We measure vehicle number-plate lamps for lamp makers, and we build and service our own test stations. Each needs a six-axis robot arm on a stand. The arm holds a lamp at any angle to a white target the size of a number plate, while a separate camera reads the light. Stray reflections spoil readings, and nothing may hang between lamp and target. Arm and target must keep their relative position when the station is moved. Technicians lift the target off by hand and do repairs on site with hand tools.

Our controller cabinets stay. Each gives six 200 V servo outputs, 24 V for brakes and ten 0.5 A user lines, two of them for the lamp, through two plugs. We are a small machine shop with two fitters. Our mill travels 600 mm.

| Need | Target or limit |
|---|---|
| Volume | 50 a year |
| Cost without cabinet | €25,000, tooling spread over 100 stations |
| Reach, shoulder axis to wrist centre | 605 mm |
| Payload | 4 kg, 50 mm ahead of the flange, 50 mm off its axis |
| Jolt at the payload, its weight included | 160 N downward |
| Ranges, J1 to J6 | ±170, ±120, −125/+155, ±270, ±120, ±360° |
| Speeds, J1 to J6 | 425, 283, 309, 425, 327, 680°/s |
| Repeatability | ±0.05 mm |
| Motors in all | 1,200 W |
| Enclosure of the arm | IP40 |
| Tool face | ISO 9409-1-31.5-4-M5 |
| Arm foot, shared with our other stands | four M8 on a 135 mm square; two 6 mm pins 144 mm apart, 49 mm ahead of J1 |
| White face | covers 520 × 110 mm |
| Hand force at the target's end | 200 N, any horizontal way |
| Doorway, when the station is moved | 800 mm |
| Floor area | 800 × 950 mm |
| Work surface height | 850 to 1,100 mm |
| Mass | 110 kg |
| Position memory, unplugged | 6 months |

## Design

**What the joints must carry**

I split the 605 mm reach into an upper arm of 305 and a forearm of 300. Nearly equal links fold back close to the base. The payload then sits 725 mm from the shoulder axis J2 and 420 mm from the elbow axis J3.

My first masses are 8 kg for the upper arm with its drives, 3 for the elbow, 2 for the forearm and 1 for the wrist. With the arm level, J2 holds 9.81 × (4 × 0.725 + 0.62 + 2 × 0.56 + 3 × 0.38 + 8 × 0.15) = 68 N m. J3 holds 27 N m by the same sum. At the wrist the payload's lever is 130 mm, so J4 and J5 hold 5.1 N m and J6 holds 2.0. J1 carries no weight. It must swing about 4 kg m², and reaching 425°/s in 0.3 s takes 99 N m.

Repeatability rules out ordinary gears with backlash, so every joint gets a strain wave reducer with crossed rollers. I share out the 1,200 W like this:

| Joint | Motor | Ratio | Need | Rated / peak, N m |
|---|---|---|---|---|
| J1 | 400 W | 80 | 99 peak | 51 / 127 |
| J2 | 400 W | 120 | 68 | 85 / 217 |
| J3 | 200 W | 110 | 27 | 39 / 82 |
| J4 | 100 W | 80 | 5.1 | 9 / 26 |
| J5 | 50 W | 104 | 5.1 | 7.8 / 23 |
| J6 | 50 W | 50 | 2.0 | 5.4 / 16 |

At 5,670 rpm these ratios give the six speeds. With the wrist tilted so that the off-axis payload lies farthest out, the 160 N jolt puts 160 × 0.43 + 10 = 79 N m on J3. That is the tightest joint. J2 sees 158 N m and J5 sees 21.

**Forks, and how the arm gets into them**

An upper arm hung on one side of the shoulder would be simple to fit, but the reducer's bearing would take the whole tilting load. I use forks at J2, J3 and J5, with the reducer on the left and a ball bearing on the right. The crossed rollers alone locate each joint sideways, and the ball bearing's outer ring slides in its seat.

A closed fork cannot be assembled round a wide arm. The right cheeks of shoulder and upper arm are therefore separate castings. The J2 barrel is 108 mm wide in a gap of 111, which leaves 1.5 mm a side. The wrist goes between fixed tines, and its right-hand trunnion follows from outside.

The J2 motor lies on its axis inside the barrel and drives the reducer directly. The J3 motor could sit at the elbow, but I put it 156 mm lower and drive by belt, which shortens its lever on J2. J1, J4 and J5 also have belts. At J1 and J4 the belt leaves the middle free for wires.

**Wires out of the light**

An outside hose would be easy to replace, but it would swing between lamp and target. The wires go inside, through hollow shafts at J1 and J4, and coil round J2, J3 and J5. J4 turns 270° over 211 mm of free wire, or 1,280° a metre, and the screened cable is good for 1,430. That margin is thin.

Three looms part at inline plugs, so one can be changed alone. Ten plug-in 1 A fuses sit behind the connector panel. The lamp's own lead leaves the wrist at a small socket and lies in slack turns round the holder's spacer for the ±360° of J6. The encoders' backup cell lies behind a four-screw hatch.

**Castings and covers for fifty a year**

Seven links and cheeks are sand-cast in A356-T6. Cut from solid, the upper arm alone would need a block of about 424 × 143 × 124 mm, or 20 kg. Pressure dies would be shared by only 100 sets. Sand casting asks for about 1.5° of draft along one direction, 2 mm of stock on machined faces and cores that leave even walls. The wrist is small and full of close bores, so it is milled from 7075.

Eleven covers are sintered in PA12 with 2.4 mm general walls, because eleven moulds would serve only 550 covers a year. Turned parts, laser-cut sheet and bought motors, reducers, belts and bearings make up most of the rest. Except for the target and its carrier, the large outer surfaces are black against reflections.

**Where the joints end**

J1 meets a stop screw at 172°. At J2 a steel dog meets a nylon buffer at 120.5°. Peak torque gives 217 / 0.051 = 4.3 kN there, or 27 MPa on the buffer's 13 × 12 mm face. At J3 a hardened pin runs in a groove that ends at −126.5° and +155.3°. The three wrist axes end by software only, which saves room.

**One plate for arm and target**

Separate feet on the frame would let its joints shift lamp against target. Arm and target post share one aluminium plate, 650 × 228 × 18 mm. It is longer than the mill's travel, so its holes are made in a jig. One of the two base pins is a diamond, so the base still drops on when the hole distances scatter.

A welded steel frame would need facing after welding, and at 670 × 690 mm it does not fit the mill. I use sawn 80 × 80 profile, screwed through its grooves, with 45° braces on both sides and at the rear.

I estimate that a hard stop tips the station with 730 N m against 230 from its weight. With enough ballast the station would weigh some 285 kg, far over the limit, so each leg gets a bracket and an M10 floor anchor. The remaining 500 N m over 0.59 m is about 0.4 kN of uplift at each of two legs. The anchors are rated 7 kN, against 0.4 × 80 / 25 = 1.3 kN with prying in the brackets.

The target is 10 mm white acrylic bonded to an 8 mm aluminium carrier. It hangs by keyholes on two shoulder screws, and two thumb screws hold it.

**Assembly and service**

The base is built up with J1 and the shoulder. The upper arm gets its two drives on the bench, is moved sideways into the shoulder and closed in by the shoulder's cheek. Elbow and forearm follow as one unit, then the upper arm's own cheek, the wrist, the last loom and the covers. The arm is bolted to the frame, which is then levelled and anchored. J1 and J3 are zeroed against their stops, the others with gauge pins, a key and a plate.

**Check against the brief**

- Reach: met, 305 + 300 = 605 mm.
- Payload: met for joint torque, J2 at 68 of 85 N m. Jolt: not shown, as J3 at 79 of 82 N m rests on guessed masses. The links must be weighed, and above 82 J3 needs a stronger reducer. Strength and stiffness of the castings are to be tested.
- Ranges: met; every hard stop lies outside them. The life of the J4 cable at full twist is to be tested. They also reach into post and target, and near the ends of J5 the turned lamp holder reaches the forearm, so the controller must prevent both.
- Speeds: J2 missed on paper, the rest to be tested. The ratios give them at 5,670 rpm, but the J2 reducer then turns at that speed too, above the 5,600 listed for its size with grease. The maker must release that, or J2 needs a lower ratio and new torque sums.
- Repeatability, IP40: to be tested.
- Motor power: met, 1,200 W.
- Tool face and arm foot: met: M5 on a 31.5 mm circle; M8 on a 135 mm square, pins 144 mm apart, 49 mm ahead.
- White face: met, 520 × 118 mm.
- Hand force: met. A 200 N pull at the end puts 200 × 350 / 164 = 430 N on one M6 thumb screw and about 38 MPa in the carrier at its holes. It also twists the post, which puts about 2.4 kN on one M6 screw under the nearer upright. The carrier yields at about 190 MPa, the screw at over 19 kN.
- Doorway: met, 690 mm with the floor brackets off.
- Floor area: met for the stand, 682 × 850 mm over the brackets; open for the arm, which reaches over 0.8 m from J1, and its guard, not in the model yet. The buyer must say whether they count.
- Work surface: met, 968 mm.
- Mass: about 93 kg with floor brackets, an estimate; to be weighed.
- Position memory: to be tested. A 2.4 Ah cell at 0.3 mA lasts 8,000 h, about 11 months.
- Cost: not costed. Sand castings, sintered covers and sawn profile serve it. Quotes and fitting hours, at a station a week, must be summed before release.
- Position after a move, stray light, repairs with hand tools: to be tested. No wire is led between lamp and target.
- Cabinet: its plugs, pins and encoder protocol are to be checked against the two sockets.

Weak spots: the J1 stop has no buffer, and a full-speed overrun brings ½ × 4 × 7.42² = 110 J, so it needs one before release, and guarding must enclose the whole circle. After such an overrun the J2 buffer is renewed, and the J3 groove and pin seat are inspected. Rearward, the arm's back reaches the saddle at 122°, so hatch and saddle cover need a look too. The reducers' mounting faces must be checked against the supplier's drawings before patterns are ordered.

design.py (build123d, millimetres) builds the pieces and their assembly, and ends with product, the parts list, where each made piece names the folder of its shop programs. Its other words: bodies: what moves as one, the first standing still; joins: how the copies of a body hold; joints: a tree, each at 0 in the pose drawn; flexible: thin and springy; couples: gears, screws, belts and cables; order: each copy with the way it comes from, and how far; show: about six seconds of the product at work; stands: false if it is held, hung or bolted down; mounted: what a wall, door or bench holds; prop: only held or worked on; yearly: how many are made in a year; spec: the ratings, loads, sizes and flows of such a product; drives: what moves each axis; tools: tool points with their payload; harnesses: wires and cables with their ends, holds and runs, cut to length; tolerances: datums, sizes and fits that matter, by piece. Part 1 of 7:

FILE: design.py
"""Number-plate lamp test station: a six-axis arm of 605 mm reach and a white target on a braced profile frame."""
import math
from collections import namedtuple
from functools import cache
from itertools import pairwise

from build123d import *


# Each link has its own frame: x forward, y to the arm's left (the drive side), z up, with the upper arm upright and the forearm level.
# An outline is a list of circles (u, v, radius), taken anticlockwise and joined by their tangents; a negative radius is a hollow.
# A view names the directions of u, v and of the level across them.
View = namedtuple("View", "u v w")
TOP = View(Vector(1, 0, 0), Vector(0, 1, 0), Vector(0, 0, 1))
SIDE = View(Vector(1, 0, 0), Vector(0, 0, 1), Vector(0, 1, 0))
END = View(Vector(0, 1, 0), Vector(0, 0, 1), Vector(1, 0, 0))


def sloped(angle):
    """The top view, tipped about y so that u rises by the angle."""
    return View(*(way.rotate(Axis.Y, -angle) for way in TOP))


def polar(radius, angle, about=(0, 0)):
    return about[0] + radius * math.cos(math.radians(angle)), about[1] + radius * math.sin(math.radians(angle))


def bolt_circle(pcd, count, start=0, about=(0, 0)):
    return [polar(pcd / 2, start + 360 * k / count, about) for k in range(count)]


def grid(us, vs):
    return [(u, v) for u in us for v in vs]


def both(size):
    return -size, size


def disc(d, about=(0, 0)):
    return [(*about, d / 2)]


def oblong(u0, u1, v0, v1, r):
    return [(u1 - r, v0 + r, r), (u1 - r, v1 - r, r), (u0 + r, v1 - r, r), (u0 + r, v0 + r, r)]


def belt_centres(belt):
    """The distance between the pulleys at which the belt is taut."""
    free, step = belt.pitch * (belt.teeth - (belt.driven + belt.driver) / 2), belt.pitch * (belt.driven - belt.driver) / math.tau
    return (free + math.sqrt(free ** 2 - 8 * step ** 2)) / 4


# ---- Axes
J2_HEIGHT, UPPER_ARM, J4_OFFSET, FOREARM, FLANGE_FACE = 345, 305, 10, 300, 70
J2_POSE, J3_POSE, J5_POSE = -45, 134.5, 0.5
J2_RANGE, J3_RANGE = both(120), (-125, 155)
J2_AT, J3_AT, J4_AT, J5_AT = (0, J2_HEIGHT), (0, UPPER_ARM), (0, J4_OFFSET), (FOREARM, 0)

# ---- Shop practice
DRAFT = 1.5  # degrees; every casting draws along y
STOCK = 2  # on cast faces that are machined; every casting is heat-treated to T6 before it is cut
LEAD_IN = 0.5
PRESS = 0.02  # interference of dowels and ground seats in their H7 bores
SEAL_PRESS, PLUG_PRESS = 0.2, 0.6  # oversize of rubber-cased seals and of solid rubber plugs
BEARING_FIT, SMALL_BEARING_FIT = 0.01, 0.006  # interference of a ball bearing's inner ring (k5), and of one with a bore under 10
BEARING_PLAY = 0.02  # every outer ring slides in its seat (G7)
FLOAT = 0.3  # end play of each support bearing: the reducer's crossed rollers alone locate a joint along its axis
SLIP = 0.03  # play of pilots, off the shaft
PIN_PLAY = 0.1  # of a reducer's output dowels in the next link: the pilot centres it, and they only clock it
COVER_WALL, SEAM = 2.4, 0.3
CHEEK_SEAM = 0.5  # between the milled foot of each screwed-on cheek and the milled step below it
PITCH = {2.5: 0.45, 3: 0.5, 4: 0.7, 5: 0.8, 6: 1, 8: 1.25, 10: 1.5, 12: 1.75, 20: 1.5}
TAP_DRILL = {2.5: 2.05, 3: 2.5, 4: 3.3, 5: 4.2, 6: 5, 8: 6.8, 10: 8.5, 12: 10.2, 20: 18.5}
CLEARANCE = {2.5: 2.9, 3: 3.4, 4: 4.5, 5: 5.5, 6: 6.6, 8: 9}
COUNTERBORE = {3: 6.5, 4: 8, 5: 9.5, 6: 11, 8: 14.5}
SUNK_HEAD = {3: 6.72, 4: 8.96, 5: 11.2, 6: 13.44}  # ISO 10642
CAP_HEAD = {2.5: (4.5, 2), 3: (5.5, 2.5), 4: (7, 3), 5: (8.5, 4), 6: (10, 5), 8: (13, 6)}  # ISO 4762: head, key
BUTTON_HEAD = {3: (5.7, 1.65, 2), 4: (7.6, 2.2, 2.5), 5: (9.5, 2.75, 3), 6: (10.5, 3.3, 4), 8: (14, 4.4, 5)}  # ISO 7380: head, height, key
WASHER = {4: (4.3, 9, 0.8), 5: (5.3, 10, 1), 8: (8.4, 16, 1.6), 10: (10.5, 20, 2)}  # ISO 7089
END_WASHER = {3: (3.2, 9, 1), 4: (4.3, 12, 1.6), 5: (5.3, 15, 2)}  # DIN 7349: thick enough to bridge a hub's bore
SET_SCREW = (3, 4)  # ISO 4026

# ---- Bought drive units
Motor = namedtuple("Motor", "body flange pcd screw pilot stator brake encoder cap shaft shoulder seat end end_screw outlets")  # outlets: the levels of the sockets, if they lie at the side
MOTOR_400 = Motor(58, 6, 70, 4, 50, 46, 22, 16, 44, 14, 10, 8, 23, 4, (-51, -62))
MOTOR_ARM = MOTOR_400._replace(shoulder=8, seat=11, end=29.4, end_screw=5, outlets=(-25, -36))
MOTOR_200 = MOTOR_400._replace(stator=38, outlets=None)
MOTOR_50 = Motor(38, 4, 46, 3, 30, 46, 16, 14, 36, 8, 6, 6, 21, 3, None)
MOTOR_100 = MOTOR_50._replace(stator=58, end=18)
MOTOR_WRIST = MOTOR_50._replace(shoulder=8, end=16.8, outlets=(-24, -33))
MOTOR_PILOT, MOTOR_SLIDE, FLAT = 2, 1, 0.5  # height of the pilot, travel each way in the slotted flange, depth of a shaft's flat
GENERATOR_FLAT = 0.4  # drive and brake reach the J3 and J5 wave generators through this flat; their bores pass over the journal
Hollow = namedtuple("Hollow", "flange thick pcd screw body depth face out out_pcd bore shaft end end_pcd post_screw")
HOLLOW_25 = Hollow(115, 9, 102, 4, 90, 27.5, 21, 76, 62, 29, 35, 42, 35.5, 4)
HOLLOW_17 = Hollow(84, 7, 74, 3, 64, 28.5, 20, 54, 40, 19, 24, 32, 25.5, 3)
HOLLOW_SCREWS, HOLLOW_END_SCREWS, HOLLOW_END, HOLLOW_PROUD = 12, 6, 6, 3
# Cup reducers, measured from the seat of the flange: the output face lies at length, and the circular spline stands out the other way as a spigot.
# hub and rim: the ends of the wave generator's hub and of its bearing. pin: the output's dowel, as diameter, length, height above the face and radius.
# J2 and J3 have the faces of the housed catalogue units: CSG-25-2UH (ten M5 on 96, eight M8 on 42, 52 over its Oldham hub) and CSF-20-2UH (six M5 on 82, eight M6 on 32, solid wave generator).
# J5 and J6 are the catalogue's cup set 14 with solid wave generator (23.5 long, spline 50 across, six M4 on 17 in a boss of 23), which the gear maker houses to order:
# the output flange adds 2 behind the boss, and its crossed roller ring, 38 by 44, reaches back round the cup. Six screws from inside the cup hold clamp ring, boss and flange to the next link.
Cup = namedtuple("Cup", "flange thick pcd screw count body length spigot teeth out out_pcd out_screw out_count out_thick centre hub rim pin boss", defaults=[None])
CUP_25 = Cup(107, 10, 96, 5, 10, 86, 46, (67, 3), 63.5, 66, 42, 8, 8, 15, 20, (-6, 15.6), (-2, 8), (5, 12, 4.5, 26))
CUP_20 = Cup(93, 10, 82, 5, 6, 72, 38, (56, 3), 51, 54, 32, 6, 8, 12, 14, (-2.3, 9), (-2.3, 5), (4, 12, 5, 20.5))
CUP_14 = Cup(66, 12.5, 60, 3, 8, 54, 25.5, None, 35.5, 44, 17, 4, 6, 7.4, 9, (3.5, 10), (1, 6.5), (3, 8, 3, 9.25), 23)
CUP_WRIST = Cup(65.5, 6, 60, 3, 12, 65.5, 15, (50, 10.5), 35.5, 44, 17, 4, 6, 8, 9, (-9.5, -0.5), (-9.5, -4), (3, 8, 3, 9.25), 23)
CUP_PROUD, CUP_PILOT, CUP_RACE, SPIGOT_GAP = 3, 2.5, 3, 0.3
CUP_WEB, CUP_BOSS, CUP_ROOM = 2, 2.4, 38  # of the set 14: thickness of the output flange and of the boss, and the bore in which the cup flexes
SHIM = 1  # on an input shaft: the ring behind its wave generator, and the end ring behind its tail bearing
J2_O_RING, J3_O_RING, J5_O_RING, J6_O_RING = (70, 1.5), (60, 1.5), (51, 1), (37, 1.5)  # each is squeezed by a fifth
WEAR_SLEEVE, LINER = 0.5, 0.5  # walls of the ground sleeves under the J1 and J4 seals, and of the liners in the hollow shafts
STOP_PIN, STOP_GROOVE, STOP_DEEP = 8, 9, 5  # J3 ends where a hardened pin meets the ends of an arc groove
J3_OVERTRAVEL = (1.5, 0.3)  # so many degrees past its range, rearward and forward, and before the elbow comes down on the upper arm
J3_STOP_SEAT = 11  # so deep that the pin bears the joint's peak torque in the casting
# J2 ends where a steel dog, keyed into the arm's barrel, meets a nylon buffer in the shoulder. The peak torque gives 4.3 kN: 27 MPa on the buffer, 50 on the dog's seat.
# The buffer upsets at 12.5 kN (640 N m; 145 MPa on the seat) and so takes the 44 J of an overrun at full speed and load in 3.5 mm, or 4 degrees; it is then renewed.
DOG_RADII, DOG_HALF, DOG_HIGH = (43.5, 60), 24, 27.5  # inside and outside; half its angle
BUFFER, BUFFER_AT, BUFFER_SCREW, BUFFER_GRIP = (21, 13, 12), 51, 16.5, 8  # length, width and height; the radius of its middle; its screw, from the face
J2_END, J2_STROKE = J2_RANGE[1] + 0.5, 4  # the angle at which the dog touches, and the buffer's stroke
J2_SADDLE = -122  # rearward, the arm's back and its hatch come down on the saddle here, which takes the rest of such an overrun
SEALING_CAP = 4
Belt = namedtuple("Belt", "pitch width teeth driven driver")
BELT_J1, BELT_J3, BELT_J4, BELT_J5 = Belt(3, 9, 90, 56, 35), Belt(3, 9, 139, 33, 30), Belt(2, 6, 76, 56, 35), Belt(2, 6, 116, 39, 30)
TOOTH = {3: (0.38, 0.8, 1.15, 2), 2: (0.25, 0.38, 0.7, 1.25)}  # by pitch: land inside the cords, back outside them, tooth height, groove width
PULLEY_RIM = (1.3, 0.8)  # a flange stands so far over the pitch line, and is so thick

# ---- Base
BASE_TOP, BASE_R = 181, 87.5
BARREL = [(79.5, 12), (85, 105), (BASE_R, BASE_TOP + STOCK)]  # radius and height of the swelling wall
BASE_WALL = 7
FOOT_HALF, FOOT_CORNER, FOOT_R, FOOT_TOP, FOOT_SEAT = 80, 72, 5, 16, 14
FOOT = [(FOOT_CORNER, -FOOT_CORNER, FOOT_R), (FOOT_HALF - 60, 0, 60), (FOOT_CORNER, FOOT_CORNER, FOOT_R), (0, FOOT_HALF - 59.5, 60),
        (-FOOT_CORNER, FOOT_CORNER, FOOT_R), (60 - FOOT_HALF, 0, 60), (-FOOT_CORNER, -FOOT_CORNER, FOOT_R), (0, 59.5 - FOOT_HALF, 60)]
FOOT_BOLT, FOOT_PIN_SEAT = 135 / 2, 10
FOOT_BLEND = (20, 30)  # between these heights the square foot runs into the round barrel
FOOT_BLEND_PLAN = [(85, 52), (44, 54), (39, 82), (-31, 82), (-39, 60)]  # half of it: the blend is left out round the four screws
FOOT_BOLTS, FOOT_PINS = grid(both(FOOT_BOLT), both(FOOT_BOLT)), grid([49], both(72))
FOOT_PIN_ZONE, PLATE_PIN_ZONE = 0.05, 0.08  # position of each pin hole, in the base and in the jig-drilled plate
DIAMOND_HEAD, DIAMOND_LAND, DIAMOND_WAIST = 5.95, 1, 4  # across its lands, their width (DIN 6321 C), and across the relief
BOX_REAR, BOX_HALF, BOX_BOTTOM, BOX_TOP, BOX_RISE = -148, 70, 7, 169, 4  # the roof rises toward the barrel, in degrees
NICHE_BACK, NICHE_TOP = 55, 78
STOP_AT = (-98, 0)
BOTTOM_THICK = 1.5
J1_SEAT, J1_SEAL = 155, (100, 120, 10)
BOTTOM_COVER = [(8, 0, 60), (-139, 51, 6), (-139, -51, 6)]
BOTTOM_OPENING = [(8, 0, 50), (-126, 37, 8), (-126, -37, 8)]
BOTTOM_SCREWS = [*grid([-128], both(51)), *grid([-15], both(54)), (63, 0)]
PANEL, PANEL_THICK = oblong(-68.5, 68.5, 8, 166, 6), 4
PANEL_SCREWS = [*grid(both(63), (16, 158)), (63, 84), (-63, 116)]
MAIN_SOCKET_AT, MAIN_SOCKET = (-30, 62), (54, 94, 30)  # centre; width, height, length
MAIN_SOCKET_SCREWS = grid(both(21), both(42))
USER_SOCKET_AT, USER_SOCKET = (22, 38), 42
BLANK_AT, BLANK, SMALL_BLANK_AT, SMALL_BLANK, BLANK_THICK = (21, 86), 41, (12, 130), 33, 1
DATA_PORTS, DATA_PORT = [(-20, 134), (-48, 134)], 26
AIR_PORTS, EARTH_AT, VENT_AT = [(54, 59), (54, 30), (26, 154)], (55, 101), (46, 132)
J1_POSTS, J1_POST, J1_PLATE = [polar(38.5, a) for a in (60, 120, 240, 300)], 25, 5
J1_PLATE_TOP = J1_SEAT - HOLLOW_25.depth - J1_POST
J1_MOTOR_AT = (-belt_centres(BELT_J1), 0)
J1_TAIL_BEARING, TAIL_LIP, J1_BELT_PLANE, J1_BORE = (25, 32, 4), 1, 115.5, 21
Bracket = namedtuple("Bracket", "tail reach high wide thick tie notch screw")  # tie: the height of the notches; notch: their depth and width
J1_BRACKET, J4_BRACKET = Bracket(5, 20, 30, 12, 2, 24, (2, 5), 4), Bracket(3.5, 13, 15, 8, 1.5, 11, (1.5, 4), 3)  # cable brackets
FUSE_BOARD, FUSE_BOARD_HOLES, FUSE_POST = (42, 62, 1.6), grid(both(16), both(16)), 8  # behind the large blank, which covers its threads

# ---- Shoulder. Rows: height, rear, front, left, right, fullness at the rear and at the front (2 is an ellipse, 8 nearly square)
SHOULDER_FOOT = BASE_TOP + 1
SHOULDER_ROWS = [(178, -87.5, 87.5, 87.5, 87.5, 2, 2), (196, -87, 87.5, 88, 88, 2, 2), (209, -69, 87.5, 88, 89, 2.7, 2), (222, -53, 87, 88, 90, 3.6, 2), (238, -47, 86, 89, 91, 4, 2.1),
                 (254, -46, 80, 89, 92, 4, 2.5), (270, -47, 74, 90, 94, 4, 3.1), (295, -54, 72, 91, 96, 4.6, 4.2), (322, -65, 70, 92, 98, 6.4, 6.2), (J2_HEIGHT, -68, 68, 92, 99, 8, 8)]
SHOULDER_WALL = 6
SHOULDER_GAP, SHOULDER_SPLIT, SHOULDER_COVER_FACE, CHEEK_FLOOR = 55.5, -45, -75, -62
SADDLE_SLOPE, SADDLE_LEVEL = 30, 220  # the floor of the fork falls to the rear, so that the arm can lean back
SADDLE_VIEW, BROW_VIEW, BROW_LEVEL = sloped(SADDLE_SLOPE), sloped(-22), 259
SADDLE_COVER, SADDLE_THICK, SADDLE_OPENING = oblong(-58, 53, -41, 41, 26), 3, 75
SADDLE_SCREWS = [(SADDLE_VIEW, (72, 18), SADDLE_LEVEL), (BROW_VIEW, (-54, -9), BROW_LEVEL)]
CAP_D, CAP_FACE, CAP_CROWN = 120, 85, 95
CAP_SCREWS = bolt_circle(80, 3, 90, J2_AT)
PAD_HOLES, PAD_R, PAD_FACE = grid((0, -25), [J2_HEIGHT - 133.5]), 11, 90
PAD_PIN = (PAD_HOLES[1][0] / 2, PAD_HOLES[1][1])
CHEEK_FOOT, CHEEK_FOOT_HALF = 206, -65  # its foot is milled from both sides, as far as this level
CHEEK_OUTLINE = [(100, CHEEK_FOOT + 12, 12), (100, 420, 12), (-100, 420, 12), (-100, CHEEK_FOOT + 12, 12), (-47, CHEEK_FOOT + 8.5, 8.5), (*PAD_HOLES[1], -13), (*PAD_HOLES[0], -13), (22, CHEEK_FOOT + 8.5, 8.5)]
CHEEK_SCREWS, CHEEK_PINS, CHEEK_SEAT = [(58, 242), (63, 215), (26, 214), (-46, 213.5)], [(44, 214), (-10, 234)], -52
CHEEK_WINDOW = oblong(4, 46, 226, 249, 11)
SHOULDER_COVER_SCREWS = [(19, 398), (-46, 377), (56, 340), (-45, 305), (51, 268), (-32, 243)]
SHOULDER_COVER_FOOT, SHOULDER_COVER_CROWN = 227, -98
SHOULDER_COVER_FACETS = [((0, 365), 99, 6), (J2_AT, 99, 0), ((0, 324), 279, 5.5)]  # a point on the crease, the way and the angle in which the cover falls from it
SHOULDER_FLOOR, J1_SHAFT_PILOT, J1_SHAFT_FLANGE = 186, 44, (72, 3)
STOP_LUG = [(93, 0, 8), (80, 0, 12)]
J2_SEAT, J2_MOTOR_FACE, J2_WEB, J2_CLAMP_RING = 30, 16, 81, (26, 60, 1.5)
J2_ZERO_HOLE, J2_ZERO_AT = 4, (0, -57.5)  # under the cap, a gauge pin passes through the shoulder into the barrel at J2 = 0
J2_MOTOR_TURN = 135  # its plugs face the battery hatch
J2_BEARING, J2_BEARING_AT, J2_SEAL = (80, 100, 10), -56, (14, 22, 4)
CHEEK_MOUNT, CHEEK_EARTH, CHEEK_EARTH_SEAT = (14, 272), (-16, 256), -65

# ---- Upper arm
ARM_OUTLINE = [(0, 0, 63), (95, 108, -76), (500, 118, -481), (*J3_AT, 52.5), (825, 90, 900), (205, 80, 280)]
ARM_WIDTHS = [(-70, 35), (-15, 42), (65, 54), (120, 67), (165, 75), (230, 78.5), (300, 79), (370, 79)]  # height, half width before the cover faces are cut
ARM_EDGE, ARM_WALL = 7, 5.5
ARM_BARREL_R, ARM_BARREL_HALF = 66.5, 54
ARM_GAP, ARM_HUB, ARM_HUB_D, ARM_FACE, ARM_FLOOR, ARM_CROWN = 54, 45, 100, 70, 60, 80
ARM_SADDLE = [(-90, 116, 52), (-72, 142, 52), (-54, 176, 46), (-36, 199, 33), (-18, 203, 25), (0, 193, 22), (18, 170, 20), (36, 140, 20)]  # x, height and corner radius of the fork's floor
ARM_COVER = [(-25, 166, 43.5), (418, 136, -400), (*J3_AT, 50), (532, 140, 600)]
ARM_COVER_FACETS = [(J3_AT, 70, 4), ((-25, 171), 265, 2.3), ((-25, 134), 265, 35)]  # a point on the crease, the way and the angle in which the cover falls from it
ARM_COVER_SCREWS = [(41, 316), (-36, 328), (23, 238), (-51, 253), (12, 171), (-61, 180)]
ARM_SPLIT, ARM_SPLIT_FOOT, ARM_CHEEK_SEAT = -42, 68, -48
ARM_CHEEK_SCREWS, ARM_CHEEK_PINS = [(-63, 124), (8, 124), (-62, 77), (13, 77)], [(-64, 112), (10, 100)]
ARM_WINDOW = oblong(-48, -4, 132, 182, 14)
HATCH, HATCH_OPENING, HATCH_FACE = oblong(-38, 38, 8, 106, 6), oblong(-28, 28, 20, 96, 5), -68
HATCH_SCREWS = grid(both(32), (14, 100))
ARM_THREADS, ARM_THREAD_FACE = grid(both(25), [118]), -76
BOARD, BOARD_AT, BOARD_FACE = (50, 70, 1.6), 58, -52
BOARD_HOLES, CELL_HOLDER_HOLES = grid(both(20), both(30)), [(0.5, -23.2), (12.5, 23.2)]
BOARD_POSTS = [(u, BOARD_AT + v) for u, v in BOARD_HOLES]
ARM_TIE_BARS, TIE_BAR = [(-8, 62), (-30, 104)], 7
J2_TRUNNION, J2_TRUNNION_PILOT, J2_TRUNNION_SEAT, J2_TRUNNION_SCREWS = 112, 90, -46, bolt_circle(100, 6)
J3_SEAT, J3_MOTOR_FACE, J3_BELT_PLANE, J3_BELT_ANGLE, J3_SCREW_START = 53, 48, 69, 260.5, 56
J3_CENTRES, IDLER_ALONG, IDLER_BEARING, IDLER_THROW, TRAY_SEAT = 158, 110, (20, 37, 9), 4, 58.5
J3_MOTOR_AT, J3_MOTOR_TURN = polar(J3_CENTRES, J3_BELT_ANGLE, J3_AT), 62  # turned so that its flange passes under the saddle
J3_BEARING, J3_BEARING_AT, J3_INPUT_BEARING, J3_TAIL_BEARING, J3_BOSS = (50, 65, 7), -48.5, (10, 19, 5), (7, 14, 5), 62.3
J3_TRUNNION, J3_TRUNNION_THICK, J3_TRUNNION_SCREWS = 71, 3, bolt_circle(62, 6)
ARM_MOUNT = (-17, 222)

# ---- Elbow housing. Rows: x, bottom, top, left, right, fullness below and above
J4_SEAM = 165
ELBOW_ROWS = [(-5, -52, 52, 52, 52, 6, 6), (40, -47, 54, 52, 52, 6, 6), (110, -39, 56, 52, 52, 6, 6), (J4_SEAM + 4, -36, 56, 55, 55, 5.5, 7)]
ELBOW_WALL, ELBOW_SIDE, ELBOW_REAR, ELBOW_TOP = 4.5, 44.5, -41, 46
ELBOW_RELIEF = [(0, 0, 52), (-50, 45, 20), (-50, -45, 20)]  # the flats that lie between the arm's hubs
ELBOW_NOTCH, ELBOW_NOTCH_FLANK = (88, 51.5), 23  # a vee in each lower edge: its x and its distance out at 45 degrees; the slope of its flanks
ELBOW_REAR_OPENING, ELBOW_REAR_SCREWS = [(0, -20, 8), (0, 24, 8), (-18, 12, 20), (-18, -8, 20)], grid(both(35), both(28))
ELBOW_LID, ELBOW_TOP_OPENING, ELBOW_TOP_SCREWS = (56, 130), oblong(64, 122, -33, 33, 10), grid((63, 123), both(37))
ELBOW_WEB, ELBOW_TIE_BARS, J3_CLAMP_RING, J3_STOP = 9.5, [(-20, 21), (42, 39)], (19, 46.5, 1.5), (42.5, 48)
ELBOW_PEGS, TIE_PEG = [(x, y, z) for (x, z), row in zip(ELBOW_TIE_BARS, ([-2], [-23, 4])) for y in row], (6, 12)  # they stand rearward from the bars, for ties along x
J4_SEAT, J4_SEAL, J4_TAIL_BEARING, J4_BORE = 144, (72, 86, 7), (17, 23, 4), 14
J4_POSTS, J4_POST, J4_PLATE, J4_BELT_ANGLE = [polar(27, a) for a in (128, 178, 280)], 20, 4, 233
J4_PLATE_FRONT = J4_SEAT - HOLLOW_17.depth - J4_POST
J4_MOTOR_AT, J4_MOTOR_TURN, J4_BELT_PLANE = polar(belt_centres(BELT_J4), J4_BELT_ANGLE), 226, 104  # turned so that a driver reaches both ears from the rear
J4_ZERO_SLOT, J4_ZERO_FLOOR = [(J4_SEAM + x, -27, 2.5) for x in both(4)], 43  # a gauge key of 5 drops in across the seam at J4 = 0

# ---- Forearm, with its origin on J4 above the elbow
FOREARM_ROOT = J4_SEAM + 1
FOREARM_ROWS = [(FOREARM_ROOT - 4, -46, 46, 55, 55, 6, 6), (215, -45, 45, 63, 58, 6, 6), (260, -45, 45, 63.5, 58, 6, 6), (FOREARM, -45, 45, 63.5, 58, 6, 6)]
FOREARM_GAP, FOREARM_FACE, FOREARM_SLOT = 27.5, 42, 243
RING_ENTERS, RING_ENDS = 105, 121  # the angles of J5 at which the tines are relieved for the screw ring of J6
FOREARM_RECESS = [(*J5_AT, 33.5), (185, 24, 12), (185, -24, 12)]
FOREARM_SCREWS = [(FOREARM + 38.5, 0), *grid([283], both(38.5)), *grid([173], both(34))]
BULGE, BULGE_CROWN = [(245, -2, 33), (187, 22, 10), (187, -26, 10)], -66
FOREARM_FLOOR, J4_SHAFT_PILOT, J4_SHAFT_FLANGE, ACCESS = 171, 28, (47, 2), 50
HAND_SOCKET_AT, HAND_SOCKET_FACE, HAND_SOCKET_BORE, HAND_SOCKET_SCREWS = (215, 0), 46, 17, grid(both(9.5), both(9.5))
HAND_AIR_PORTS = [*grid((181, 193), both(13)), (187, 0)]
J5_SEAT, J5_MOTOR_FACE, J5_BELT_PLANE, J5_CAP, J5_PIN_TURN = 37, 32, 55.5, 2, 60
J5_MOTOR_AT = (FOREARM - belt_centres(BELT_J5), 0)
J5_BEARING, J5_BEARING_AT, J5_INPUT_BEARING, J5_TAIL_BEARING = (40, 52, 7), -29.5, (8, 12, 3.5), (5, 9, 3)
J5_TRUNNION_NOSE, J5_TRUNNION_BORE, J5_TRUNNION_SCREWS = (39, 2), 24, [polar(16, a) for a in (60, 120, 240, 300)]
J5_ZERO_HOLE, J5_ZERO_AT = 3, 30  # a gauge pin passes through the right tine into the wrist at J5 = 0
FOREARM_TIE_BAR, FOREARM_MOUNT = (194, -30), (252, 18)  # its boss lifts the loom over the wrist's tie mount

# ---- Wrist and tool flange, from the wrist centre
WRIST_HALF, WRIST_HIGH, WRIST_REAR, WRIST_FRONT, WRIST_CAP_END = 26, 33.5, -24, 46, -51
CHIN, CHIN_FACE, WIRE_COVER_THICK, WIRE_WAY = 39.5, 41, 1.5, 4
WIRE_COVER_R, WIRE_COVER_WIDE, WIRE_COVER_ANGLES = 36.5, 6, (237.5, 292.5)
WIRE_COVER_SCREWS = [polar(WIRE_COVER_R, a) for a in WIRE_COVER_ANGLES]
WRIST_OUTLINE = [(WRIST_HALF - 8, -26.5, 8), *oblong(*both(WRIST_HALF), *both(WRIST_HIGH), 12)[1:3], (8 - WRIST_HALF, -26.5, 8), (0, 0, CHIN)]
WRIST_POCKET = [(0, 0, 19.6), (0, 21, 6.5), (-2.4, 8.4, 18), (-2.4, -8.4, 18), (0, -31, 6.5)]  # close round the motor on the side of the J5 threads
WRIST_CAP_SCREWS = grid(both(19), both(25.5))
J6_MOTOR_FACE, J6_SEAL, J6_PIN_TURN, SPLINE_WINDOW = 28.5, (8, 15, 3), 90, 22  # the seat of the J6 spline is open toward the tines, where it would leave no wall
WRIST_MOUNT = (16.5, 0)  # on the end of the J5 trunnion
TOOL_SOCKET_AT, TOOL_SOCKET_SEAT, TOOL_MOUNT, TOOL_MOUNT_TURN = (0, -17), 30, (37, -17), -30  # on a ledge between the tines, the lamp's lead is plugged in and tied
TOOL_SOCKET, TOOL_SOCKET_AXIS, TOOL_SOCKET_WAY, TOOL_SOCKET_SCREWS = (9, 9, 12.5), 8, 8, grid(both(8), [0])
J6_SCREWS = [polar(CUP_WRIST.pcd / 2, a + turn) for turn in (0, 180) for a in (44, 67.5, 79.5, 91.5, 114.5, 138)]
J6_UNIT_TURN, J6_JACK_HOLES = 168.5, [polar(CUP_WRIST.pcd / 2, a) for a in (55, 126, 235, 306)]
J6_UNIT_SCREWS = bolt_circle(CUP_WRIST.pcd, 2, J6_UNIT_TURN)
FLANGE_PILOT, FLANGE_RECESS, FLANGE_STEP, FLANGE_D = 40, 20, 5, 50  # ISO 9409-1-31.5-4-M5
FLANGE_THREADS, FLANGE_PIN = bolt_circle(31.5, 4, 45), (31.5 / 2, 0)
FLANGE_JACK_THREADS, GREASE_PLUG = [polar(CUP_WRIST.pin[3], a) for a in (30, 150, 210, 330)], (8, 10.5)  # the plug's thread and head

# ---- Lamp holder, from the wrist centre
HOLDER_HALF, GUSSET_THICK = 85, 6
HOLDER_BACK, HOLDER_FRONT, HOLDER_LOW, HOLDER_HIGH = 110, 125, -28, 55
LAMP_SLOPE, LAMP_FOOT, LAMP_PLATE, LAMP_WINDOW, LAMP_AT = 35, (169, -12), (64, 3), (20, 22), 35
GUSSET = [(101, -35), (128, -35), (152, -14), (LAMP_FOOT[0], -14), LAMP_FOOT, polar(42, LAMP_SLOPE, LAMP_FOOT), (151, 11), (HOLDER_FRONT, 49), (HOLDER_FRONT, 58), (101, 58)]
GUSSET_SCREWS = grid([(HOLDER_BACK + HOLDER_FRONT) / 2], (-15, 42))
LAMP_PLATE_SCREWS = grid((7, 19), both(HOLDER_HALF - GUSSET_THICK / 2))
SPACER_D, SPACER_COLLAR = 40, 4  # the lamp's lead coils round the spacer
HOLDER_LEAD_AT, LEAD_HOLE, LEAD_D, LAMP_BODY, LAMP_PLUG = (-42, 6), 10, 2.2, (26, 36, 11), (7.3, 5.7)

# ---- Frame, plate, post and target, in the station's frame
FRAME_TOP = 950
FRAME_FRONT, FRAME_REAR, FRAME_HALF = -478, 192, 345
PROFILE, BRACE_THICK, SLOT_OFFSET, END_CAP = 80, 40, 25, 3
CAP_PEG, CAP_FIN, CAP_FINS = (5, 7), (0.25, 0.4, 0.8), (1.5, 4.5)  # an end cap's stem and its length; a fin's oversize, rim and root; their depths
SLOT = [(4.1, 0), (4.1, 2.2), (8.2, 2.2), (8.2, 4.6), (4, 9)]  # half a groove of 8: across, deep
LEG_FOOT, LOW_RAIL_TOP, FOOT_PLATE = 55, 220, 15
ANCHOR, ANCHOR_OUT, ANCHOR_PROUD = 10, 55, 25  # each floor anchor stands so far outside its leg, where a hammer drill passes
FLOOR_TAIL, FLOOR_HIGH, FLOOR_THICK, FLOOR_SCREW_AT, FLOOR_SLOT = 25, 125, 6, 95, 20  # floor bracket; its slots take up the levelling
BRACE_TOP, BRACE_SCREW, BRACE_GRIP, BRACE_SINK = 866, 34, 12.5, 13.5
PLATE_ENDS, PLATE_HALF, PLATE_THICK = (-446, 204), 114, 18
MOUNT = FRAME_TOP + PLATE_THICK
LEG_X, LEG_Y = (FRAME_FRONT + PROFILE / 2, FRAME_REAR - PROFILE / 2), both(FRAME_HALF - PROFILE / 2)
SIDE_SPAN, CROSS_SPAN = FRAME_REAR - FRAME_FRONT - 2 * PROFILE, 2 * (FRAME_HALF - PROFILE)
CORES = grid(both(SLOT_OFFSET), both(SLOT_OFFSET))
PLATE_SCREW_Y = both(90)
PLATE_SCREWS = grid((LEG_X[0] + SLOT_OFFSET, LEG_X[1] - SLOT_OFFSET, LEG_X[1] + SLOT_OFFSET), PLATE_SCREW_Y)
POST_FOOT, POST_THICK, POST_HALF = oblong(-387, -199, -70, 70, 1), 15, 53
POST_FOOT_SCREWS = grid((-368, -220), both(52))
POST_FRONT, POST_REAR, POST_KNEE, POST_TOP, POST_TOP_REAR = -338, -248, 195, 335, -318  # heights from the plate
POST_SIDE_SCREWS = grid((-322, -264), both(POST_HALF - POST_THICK / 2))
WEB_AT, WEB_THICK, WEB_SCREWS, WEB_TOP = -323, 12, (42, 203), 230
TARGET_FACE, TARGET_HALF, TARGET_LOW, TARGET_HIGH, TARGET_THICK, CARRIER_THICK = -374, 260, 230, 348, 10, 8
TARGET_MID, TARGET_BACK = (TARGET_LOW + TARGET_HIGH) / 2, TARGET_FACE + TARGET_THICK + CARRIER_THICK
HEAD_HALF, HEAD_HIGH = 90, 46
HEAD_SCREWS, TARGET_SCREWS, TARGET_PINS = grid(both(POST_HALF - POST_THICK / 2), both(26)), grid(both(74), [0]), grid(both(74), [28])
TARGET_PIN, TARGET_PIN_HEAD, KEYHOLE_LIP, KEYHOLE_DROP = (6, 10), (10, 4.5), 3, 9  # the target hangs on the heads of two ISO 7379 shoulder screws
HANDLE_AT, HANDLE_LONG, HANDLE_DEEP, HANDLE_WIDE, HANDLE_CENTRES, HANDLE_GRIP = 240, 104, 34, 12, 90, 6


# ================================================================ Shapes that the pieces are built from
def spot(view, u, v, level):
    return view.u * u + view.v * v + view.w * level


def outline(view, circles, level, inset=0.0):
    """The closed wire round the circles, moved inward by the inset."""
    circles = [(u, v, r - inset) for u, v, r in circles]
    if len(circles) == 1:
        return Wire.make_circle(circles[0][2], Plane(spot(view, *circles[0][:2], level), x_dir=view.u * 0.6 + view.v * 0.8, z_dir=view.w))
    normals = [math.atan2(b[1] - a[1], b[0] - a[0]) - math.acos((a[2] - b[2]) / math.dist(a[:2], b[:2])) for a, b in zip(circles, circles[1:] + circles[:1])]
    on = lambda c, angle: spot(view, c[0] + c[2] * math.cos(angle), c[1] + c[2] * math.sin(angle), level)
    edges = []
    for k, c in enumerate(circles):
        start, end = normals[k - 1], normals[k]
        turn = (end - start) % math.tau if c[2] > 0 else -((start - end) % math.tau)
        edges += [Edge.make_three_point_arc(on(c, start), on(c, start + turn / 2), on(c, end)), Edge.make_line(on(c, end), on(circles[(k + 1) % len(circles)], end))]
    return Wire(edges)


def prism(view, circles, start, end, inset=0.0):
    return Solid.extrude(Face(outline(view, circles, start, inset)), view.w * (end - start))


def slab(view, corners, start, end):
    return Solid.extrude(Face(Wire.make_polygon([spot(view, *c, start) for c in corners])), view.w * (end - start))


def rods(view, spots, d, start, end):
    return [prism(view, disc(d, s), start, end) for s in spots]


def cone(view, about, d0, d1, start, end):
    return Solid.make_cone(d0 / 2, d1 / 2, abs(end - start), Plane(spot(view, *about, start), x_dir=view.u * 0.6 + view.v * 0.8, z_dir=view.w * (end - start)))


def block(x=(-999, 999), y=(-999, 999), z=(-999, 999)):
    return Solid.make_box(*(max(s) - min(s) for s in (x, y, z)), Plane((min(x), min(y), min(z))))


def tapered(circles, start, end, inset=0.0, angle=DRAFT, view=SIDE):
    """A prism that narrows from start to end by its draft."""
    lean = abs(end - start) * math.tan(math.radians(angle))
    if len(circles) == 1:
        return cone(view, circles[0][:2], 2 * (circles[0][2] - inset), 2 * (circles[0][2] - inset - lean), start, end)
    return Solid.make_loft([outline(view, circles, start, inset), outline(view, circles, end, inset + lean)], ruled=True)


def drafted(circles, right, left, parting=0.0):
    """A prism along y that is widest on the parting and draws both ways."""
    slope = math.tan(math.radians(DRAFT))
    return Solid.make_loft([outline(SIDE, circles, y, abs(y - parting) * slope) for y in (right, parting, left)], ruled=True)


def quarter(origin, across, size, side, fullness):
    """A quarter of a link's section, from the parting to the middle of its side; it leans in by the draft."""
    lean, points = math.copysign(math.tan(math.radians(DRAFT)) * abs(side), size), []
    for k in range(11):
        c, s = math.cos(k * math.pi / 20), math.sin(k * math.pi / 20)
        reach = (abs(c) ** fullness + s ** fullness) ** (-1 / fullness)
        points.append(origin + across * ((size - lean * min(fullness - 2, 1) * s * reach) * c * reach) + Vector(0, side * s * reach, 0))
    ways = [(Vector(0, side, 0) - across * lean * min(fullness - 2, 1)) * (math.pi / 20), across * (-size * math.pi / 20)]
    return Edge.make_spline(points, ways, parameters=list(range(11)), scale=False)


def evenly(rows, count):
    """Rows at even steps, on curves that pass through the given ones without overshoot and run out level at both ends."""
    rates = [[(v - u) / (b[0] - a[0]) for u, v in zip(a, b)] for a, b in zip(rows, rows[1:])]
    level = [1] + [0] * (len(rows[0]) - 1)
    slopes = [level, *([2 * p * q / (p + q) if p * q > 0 else 0 for p, q in zip(a, b)] for a, b in zip(rates, rates[1:])), level]
    out = []
    for i in range(count):
        s = rows[0][0] + (rows[-1][0] - rows[0][0]) * i / (count - 1)
        k = max(j for j in range(len(rows) - 1) if rows[j][0] <= s)
        h = rows[k + 1][0] - rows[k][0]
        t = (s - rows[k][0]) / h
        out.append([(1 + 2 * t) * (1 - t) ** 2 * a + t * (1 - t) ** 2 * h * p + t * t * (3 - 2 * t) * b + t * t * (t - 1) * h * q for a, b, p, q in zip(rows[k], rows[k + 1], slopes[k], slopes[k + 1])])
    return out


def sculpted(rows, along, across, head, wall=0.0, count=8):
    """A smooth link lofted through its rows. The section at the head (0 or -1) is swung about the joint's axis to close it. With a wall: the room inside."""
    sections = []
    for s, low, high, left, right, n_low, n_high in evenly(rows, count):
        sections.append([quarter(along * s, across, size, side, n) for size, n in ((high - wall, n_high), (low + wall, n_low)) for side in (left - wall, wall - right)])
    trunk = Solid.make_loft([Wire([q[0], q[2], q[3], q[1]]) for q in sections])
    axis = Axis(along * rows[head][0], across.cross(along) * (1 if head else -1))
    crown = [Face.revolve(edge, 180, axis) for edge in sections[head][:2]]
    joint = trunk.faces().sort_by(Axis((0, 0, 0), along))[head]
    return Solid(Shell([*(f for f in trunk.faces() if not f.is_same(joint)), *crown])).fix()


# ---- Machined features. Each is cut from its top level down to its floor, so the two tell from which side the tool comes.
Pocket = namedtuple("Pocket", "name view circles top floor island", defaults=[None])
Seat = namedtuple("Seat", "name view about d top floor lead_in", defaults=[LEAD_IN])  # bored H7, with a lead-in at its top
Holes = namedtuple("Holes", "name kind view spots d top floor")  # kind: drill, sink (flat bottom), ream, blind ream (right to the bottom) or tap
BackFace = namedtuple("BackFace", "name view d hole floor top")  # faced from behind, through the hole
SideFace = namedtuple("SideFace", "name view spots d floor top")  # faced from behind by a disc cutter that comes in from the side
Groove = namedtuple("Groove", "name view about radius wide angles top floor")  # an arc in which a stop runs; the middles of its round ends lie at these angles
Bevel = namedtuple("Bevel", "name view d top floor")  # a lead-in on the end of a round land


def facing_cut(name, view, u, v, level, way):
    return Pocket(name, view, oblong(*u, *v, 10.5), level + way * 30, level)


def groove_outline(cut, inset=0.0):
    r, (start, end) = cut.wide / 2 - inset, sorted(cut.angles)
    at = lambda angle, turn: spot(cut.view, *polar(r, angle + turn, polar(cut.radius, angle, cut.about)), cut.floor)
    sides = [[at(angle, turn) for angle in (start, (start + end) / 2, end)] for turn in (0, 180)]
    ends = [[at(angle, turn) for turn in (0, way, 180)] for angle, way in ((start, -90), (end, 90))]
    return Wire([Edge.make_three_point_arc(*points) for points in (sides[0], ends[1], sides[1][::-1], ends[0][::-1])])


def drilled(holes):
    """The drill that goes before a tap or reamer: its diameter and the level where its full diameter ends."""
    down = math.copysign(1, holes.floor - holes.top)
    if holes.kind == "tap":
        return TAP_DRILL[holes.d], holes.floor + down * 2 * PITCH[holes.d]
    return (round(holes.d - 0.2, 1), holes.floor + down) if holes.kind == "ream" else (holes.d, holes.floor)


def removed(cut):
    """The solids that a feature takes away."""
    up = math.copysign(1, cut.top - cut.floor)
    if isinstance(cut, Pocket):
        room = prism(cut.view, cut.circles, cut.top, cut.floor)
        return [room - prism(cut.view, cut.island, cut.top + up, cut.floor - up) if cut.island else room]
    if isinstance(cut, BackFace):
        return [prism(cut.view, disc(cut.d), cut.top, cut.floor)]
    if isinstance(cut, SideFace):
        return rods(cut.view, cut.spots, cut.d, cut.top, cut.floor)
    if isinstance(cut, Groove):
        return [Solid.extrude(Face(groove_outline(cut)), cut.view.w * (cut.top - cut.floor))]
    r = cut.d / 2
    if isinstance(cut, Bevel):
        corners = [(r - abs(cut.top - cut.floor) - 0.2, cut.top + up * 0.2), (r + 0.2, cut.top + up * 0.2), (r + 0.2, cut.floor - up * 0.2)]
        return [Solid.revolve(Face(Wire.make_polygon([spot(cut.view, *polar(r, 53), h) for r, h in corners])), 360, Axis((0, 0, 0), cut.view.w))]
    if isinstance(cut, Seat):
        spots, steps = [cut.about], [(r + cut.lead_in, cut.top), (r, cut.top - up * cut.lead_in), (r, cut.floor), (0, cut.floor)]
    elif cut.kind == "sink":
        spots, steps = cut.spots, [(r, cut.top), (r, cut.floor), (0, cut.floor)]
    else:
        d, end = drilled(cut)
        spots, steps = cut.spots, [(r, cut.top), (r, cut.floor), (d / 2, cut.floor), (d / 2, end), (0, end - up * d / 2 * math.tan(math.radians(20)))]
    sections = [(s, Face(Wire.make_polygon([spot(cut.view, *polar(r, 53, s), h) for r, h in dict.fromkeys([(0, cut.top), *steps])]))) for s in spots]
    return [Solid.revolve(section, 360, Axis(spot(cut.view, *s, 0), cut.view.w)) for s, section in sections]


def machine(cuts):
    """Cuts the features out of the part that is being built."""
    for cut in cuts:
        add(removed(cut), mode=Mode.SUBTRACT, clean=False)


def core_out(rooms):
    for room in rooms:
        add(room, mode=Mode.SUBTRACT, clean=False)


def turned(section):
    """A half section (diameter, z) for revolve; a third number chamfers that corner."""
    corners, points = [Vector(c[0] / 2, 0, c[1]) for c in section], []
    for k, (c, p) in enumerate(zip(section, corners)):
        points += [p + (q - p).normalized() * c[2] for q in (corners[k - 1], corners[(k + 1) % len(corners)])] if len(c) > 2 else [p]
    return Face(Wire.make_polygon(points))


def journal(bearing):
    return bearing[0] + (BEARING_FIT if bearing[0] >= 10 else SMALL_BEARING_FIT)


def housing_bore(bearing):
    return bearing[1] + BEARING_PLAY


def around(centre, spots):
    return [(centre[0] + u, centre[1] + v) for u, v in spots]


def plate(circles):
    return Face(outline(TOP, circles, 0))

# ================================================================ The skin of each link
def box_section(x, wall=0.0):
    """The rear box across: its roof is crowned and its edges are round."""
    top = BOX_TOP + (x - BOX_REAR) * math.tan(math.radians(BOX_RISE))
    side, low = BOX_HALF - 8, BOX_BOTTOM + 7
    return outline(END, [(side, low, 8), (side, top - 9, 8), (0, top - 58, 60), (-side, top - 9, 8), (-side, low, 8), (0, low + 50, 60)], x, wall)


def niche(side, grow=0.0):
    """The recess over a rear foot screw."""
    def section(z, back, half):
        circles = [(-FOOT_BOLT, side * (back + 12), 12), (-FOOT_BOLT + half, side * 76, 3), (-FOOT_BOLT + half + 1, side * 99, 3), (-FOOT_BOLT - half - 1, side * 99, 3), (-FOOT_BOLT - half, side * 76, 3)]
        return outline(TOP, circles[::side], z, -grow)
    return Solid.make_loft([section(FOOT_TOP - 1 - 2 * grow, NICHE_BACK, 24), section(NICHE_TOP - 8 + grow, NICHE_BACK + 2, 20), section(NICHE_TOP + grow, NICHE_BACK + 14, 19)], ruled=True)


def foot_blend():
    low, high = FOOT_BLEND
    square = outline(TOP, FOOT, low)
    on_barrel = lambda p: Vector(p.X, p.Y).normalized() * BARREL[0][0] + TOP.w * high
    barrel = Wire([Edge.make_three_point_arc(*(on_barrel(edge @ t) for t in (0, 0.5, 1))) for edge in square.order_edges()])
    return Solid.make_loft([outline(TOP, FOOT, -STOCK), square, barrel], ruled=True)


@cache
def base_skin():
    wall = Edge.make_three_point_arc(*[(r, 0, z) for r, z in BARREL])
    with BuildPart() as skin:
        with BuildSketch(Plane.XZ):
            with BuildLine():
                ThreePointArc(*BARREL)
                Polyline(BARREL[-1], (0, BARREL[-1][1]), (0, BARREL[0][1]), BARREL[0])
            make_face()
        revolve(axis=Axis.Z)
        add(Solid.make_loft([box_section(BOX_REAR - STOCK), box_section(-36)], ruled=True))
        for side in (1, -1):  # the blend from the barrel into the box
            blends = []
            for p in (wall @ t for t in (0.3, 0.6, 0.9)):
                x = -math.sqrt(p.X ** 2 - BOX_HALF ** 2)
                a, b = Vector(x - 14, side * (BOX_HALF - 0.3), p.Z), Vector(x + 11, side * (math.sqrt(p.X ** 2 - (x + 11) ** 2) - 0.3), p.Z)
                inside = Vector(x, side * (BOX_HALF - 4), p.Z)
                blends.append(Wire([Edge.make_three_point_arc(a, (x - 0.7, side * (BOX_HALF + 2.1), p.Z), b), Edge.make_line(b, inside), Edge.make_line(inside, a)]))
            add(Solid.make_loft(blends))
            add(niche(side), mode=Mode.SUBTRACT)
        between_screws = slab(TOP, [*FOOT_BLEND_PLAN, *((x, -y) for x, y in FOOT_BLEND_PLAN[::-1])], 0, FOOT_BLEND[1] + 1)
        add(foot_blend() & (drafted(oblong(-99, 99, -20, FOOT_TOP + 1.7, 4), -90, 90) + between_screws))
        add(cone(TOP, STOP_AT, 34, 20, BOX_TOP, BASE_TOP + STOCK - 0.5))
    return skin.part


@cache
def shoulder_skin(wall=0.0):
    return sculpted(SHOULDER_ROWS, TOP.w, TOP.u, -1, wall, 22)


def shoulder_gap(grow=0.0):
    """The room between the cheeks: a trough that falls to the rear, and one that falls to the front."""
    troughs = []
    for view, level, half, r in ((SADDLE_VIEW, SADDLE_LEVEL, SHOULDER_GAP, 13), (BROW_VIEW, BROW_LEVEL, SHOULDER_GAP - 0.4, 42)):
        troughs.append(prism(View(view.v, view.w, view.u), oblong(-half, half, level, level + 260, r), -260, 360, -grow))
    return troughs


def arm_reliefs(grow=0.0):
    """Scallops on the cheeks' inner edges: the way of the upper arm's flare from one end of J2 to the other, with room for the scatter of both castings."""
    flare = Solid.make_loft([outline(TOP, oblong(-74.5, 37, *both(54.5), 9), 60, -grow), outline(TOP, oblong(-74.5, 21, *both(66), 9), 108 + grow, -1.25 * grow)], ruled=True)
    start, end = J2_SADDLE, J2_END + J2_STROKE
    rear, front = (flare & block(x=(-99, 0))).rotate(Axis.Y, start), flare & block(x=(0, 99))
    between = Solid.revolve(front.faces().sort_by(Axis.X)[0].rotate(Axis.Y, start), end - start, Axis.Y)
    return [(rear + between + front.rotate(Axis.Y, end)).moved(Pos(0, 0, J2_HEIGHT))]


@cache
def arm_skin(wall=0.0):
    """The bowed side outline, crowned across, cut to the flaring width, with round edges."""
    crown = [(0, 0), (42, 1.2), (84, 3)]
    edge = outline(SIDE, ARM_OUTLINE, 0)
    stations = [(edge @ (k / 72), (edge % (k / 72)).cross(SIDE.w)) for k in [*range(6, 72), *range(6)]]
    with BuildPart() as half:
        add(Solid.make_loft([Wire([Edge.make_spline([p + inward * (inset + wall) + SIDE.w * y for p, inward in stations], periodic=True, parameters=list(range(73)))]) for y, inset in crown]))
        with BuildSketch(Plane.YZ):
            with BuildLine():
                flare = Spline([(y - wall, z) for z, y in ARM_WIDTHS])
                Polyline(flare @ 1, (-9, ARM_WIDTHS[-1][0]), (-9, ARM_WIDTHS[0][0]), flare @ 0)
            make_face()
        extrude(amount=120, both=True, mode=Mode.INTERSECT)
        fillet(half.faces().sort_by(Axis.Y)[-1].edges(), max(ARM_EDGE - wall, 3))
        mirror(about=Plane.XZ)
    return half.part


def arm_barrel(wall=0.0, half=ARM_BARREL_HALF + STOCK):
    return tapered(disc(2 * ARM_BARREL_R), 0, half, wall, 1.2) + tapered(disc(2 * ARM_BARREL_R), 0, -half, wall, 1.2)


@cache
def arm_gap(grow=0.0):
    """The room between the tines, over a saddle that is scooped out at the rear."""
    def section(x, floor, r):
        half, low = ARM_GAP - 0.3 - r, floor + r - grow * abs(x + 20) / 45
        return outline(END, [(half, low, r), (ARM_GAP - 5.3, 260, 5), (5.3 - ARM_GAP, 260, 5), (-half, low, r)], x, -grow)
    return Solid.make_loft([section(*row) for row in ARM_SADDLE]) + block((-95, 80), both(ARM_GAP + grow), (236, 380))


@cache
def elbow_skin(wall=0.0):
    x, out = ELBOW_NOTCH[0], ELBOW_NOTCH[1] - wall / math.cos(math.radians(ELBOW_NOTCH_FLANK))
    vee = [(x, out), polar(40, ELBOW_NOTCH_FLANK, (x, out)), polar(40, 180 - ELBOW_NOTCH_FLANK, (x, out))]
    return sculpted(ELBOW_ROWS, END.w, END.v, 0, wall) - [slab(TOP, vee, -60, 60).rotate(Axis.X, turn) for turn in (-45, -135)]


@cache
def forearm_skin(wall=0.0):
    return sculpted(FOREARM_ROWS, END.w, END.v, -1, wall)


def forearm_slot():
    root = FOREARM_SLOT
    return slab(SIDE, [(root, -27), (root - 17, -60), (360, -60), (360, 60), (root - 17, 60), (root, 27)], *both(FOREARM_GAP))


def ring_reliefs():
    """Scallops on the tines' inner edges, which the screw ring of J6 enters toward the ends of the J5 range."""
    def room(angle):
        view = sloped(angle)
        return prism(View(view.v, view.w, view.u), [(0, 0, 34), (0, -math.copysign(12, angle), 34)], WRIST_FRONT - 2.5, 80).moved(Pos(FOREARM, 0, 0))
    return [room(side * RING_ENTERS) + room(side * RING_ENDS) for side in both(1)]


# ================================================================ Cast and milled links
def output_bolts(cup, about=(0, 0)):
    """The dowel lies midway between the first and the last."""
    return bolt_circle(cup.out_pcd, cup.out_count, 180 / cup.out_count, about)


def output_pins(cup, turn=0, about=(0, 0)):
    return bolt_circle(2 * cup.pin[3], 2 if cup.boss else 1, turn, about)


def output_pin_hole(name, view, cup, face, floor, turn=0, about=(0, 0)):
    return Holes(f"{name} output pin hole", "ream", view, output_pins(cup, turn, about), cup.pin[0] + PIN_PLAY, face, floor)


def off_flank(side, radius, off, turn=0, about=(0, 0)):
    """A spot so far off the front (1) or rear (-1) flank of the J2 dog, with the arm turned toward that side."""
    angle = 90 - side * (DOG_HALF + turn)
    return polar(off, angle - side * 90, polar(radius, angle, about))


def dog_outline(inner_corner, play=0.0):
    """From the inner end of one flank, round the outside, to that of the other."""
    corners = [(DOG_RADII[0] + inner_corner + 0.1, inner_corner), (DOG_RADII[1] - 3.2, 3.2)]
    front, rear = ([(*off_flank(side, radius, -r - play), r) for radius, r in corners] for side in (1, -1))
    return [*front, (0, 0, DOG_RADII[1]), *rear[::-1]]


def buffer_seat(side):
    return [(*off_flank(side, BUFFER_AT + v, u, J2_END, J2_AT), r) for u, v, r in oblong(0, BUFFER[0], -16, BUFFER[1] / 2 + 0.05, 3.2)][::side]


J1_OUTPUT, J2_OUTPUT, J3_OUTPUT = J1_SEAT + HOLLOW_25.face, J2_SEAT + CUP_25.length, J3_SEAT - CUP_20.length
J4_OUTPUT, J5_INPUT, J6_OUTPUT = J4_SEAT + HOLLOW_17.face, J5_SEAT + CUP_14.thick, WRIST_FRONT + CUP_WRIST.length
J5_OUTPUT = J5_INPUT - CUP_14.length
J1_FLANGE_BOLTS, J1_OUTPUT_BOLTS = bolt_circle(HOLLOW_25.pcd, HOLLOW_SCREWS), bolt_circle(HOLLOW_25.out_pcd, HOLLOW_SCREWS)
J2_FLANGE_BOLTS, J2_OUTPUT_BOLTS = bolt_circle(CUP_25.pcd, CUP_25.count), output_bolts(CUP_25, J2_AT)
J3_FLANGE_BOLTS, J3_OUTPUT_BOLTS = bolt_circle(CUP_20.pcd, CUP_20.count, J3_SCREW_START, J3_AT), output_bolts(CUP_20)
J4_FLANGE_BOLTS, J4_OUTPUT_BOLTS = bolt_circle(HOLLOW_17.pcd, HOLLOW_SCREWS, 0, J4_AT), bolt_circle(HOLLOW_17.out_pcd, HOLLOW_SCREWS)
J5_FLANGE_BOLTS, J5_OUTPUT_BOLTS = bolt_circle(CUP_14.pcd, CUP_14.count, 0, J5_AT), output_bolts(CUP_14)
J6_OUTPUT_BOLTS = bolt_circle(CUP_WRIST.out_pcd, CUP_WRIST.out_count)
DOG_FOOT, DOG_BOLTS, BUFFER_SEAT = J2_SEAT + CUP_25.thick, J2_FLANGE_BOLTS[2:4], SHOULDER_GAP + BUFFER[2]
BUFFER_SCREWS = [off_flank(side, BUFFER_AT, BUFFER_SCREW, J2_END, J2_AT) for side in (1, -1)]
J3_STOP_ENDS = [J3_STOP[1] + 90 - end - way * (over - math.degrees((STOP_GROOVE - STOP_PIN) / 2 / J3_STOP[0])) for end, over, way in zip(J3_RANGE, J3_OVERTRAVEL, both(1))]
J2_RECESS, J3_RECESS, J6_RECESS = (seat + way * (cup.spigot[1] + SPIGOT_GAP) for seat, way, cup in ((J2_SEAT, -1, CUP_25), (J3_SEAT, 1, CUP_20), (WRIST_FRONT, -1, CUP_WRIST)))  # floors under the spigots
J2_HUB_ROOM, J6_GLAND = J2_SEAT + CUP_25.hub[0] - 0.5, J6_RECESS + SPIGOT_GAP - 0.8 * J6_O_RING[1]  # floors under the J2 hub and the J6 O-ring
J1_SKIRT, J4_SKIRT = BASE_TOP - J1_SEAL[2] - 1, J4_SEAM - J4_SEAL[2] - 1
J1_LAND, J4_LAND = (seal[0] - 2 * WEAR_SLEEVE + 0.06 for seal in (J1_SEAL, J4_SEAL))  # the thin sleeves are stretched onto them


def motor_bolts(motor, about=(0, 0), turn=0):
    """Four screws in a 60 mm flange, two in the ears of a 38 mm one."""
    return bolt_circle(motor.pcd, 4, turn + 45, about) if motor.body > 40 else bolt_circle(motor.pcd, 2, turn + 90, about)


def pitch_radius(belt, teeth):
    return teeth * belt.pitch / math.tau


def belt_way(belt, centres=None):
    """The pitch line round the driven pulley at the origin and the motor's pulley on +x."""
    return [(0, 0, pitch_radius(belt, belt.driven)), (centres or belt_centres(belt), 0, pitch_radius(belt, belt.driver))]
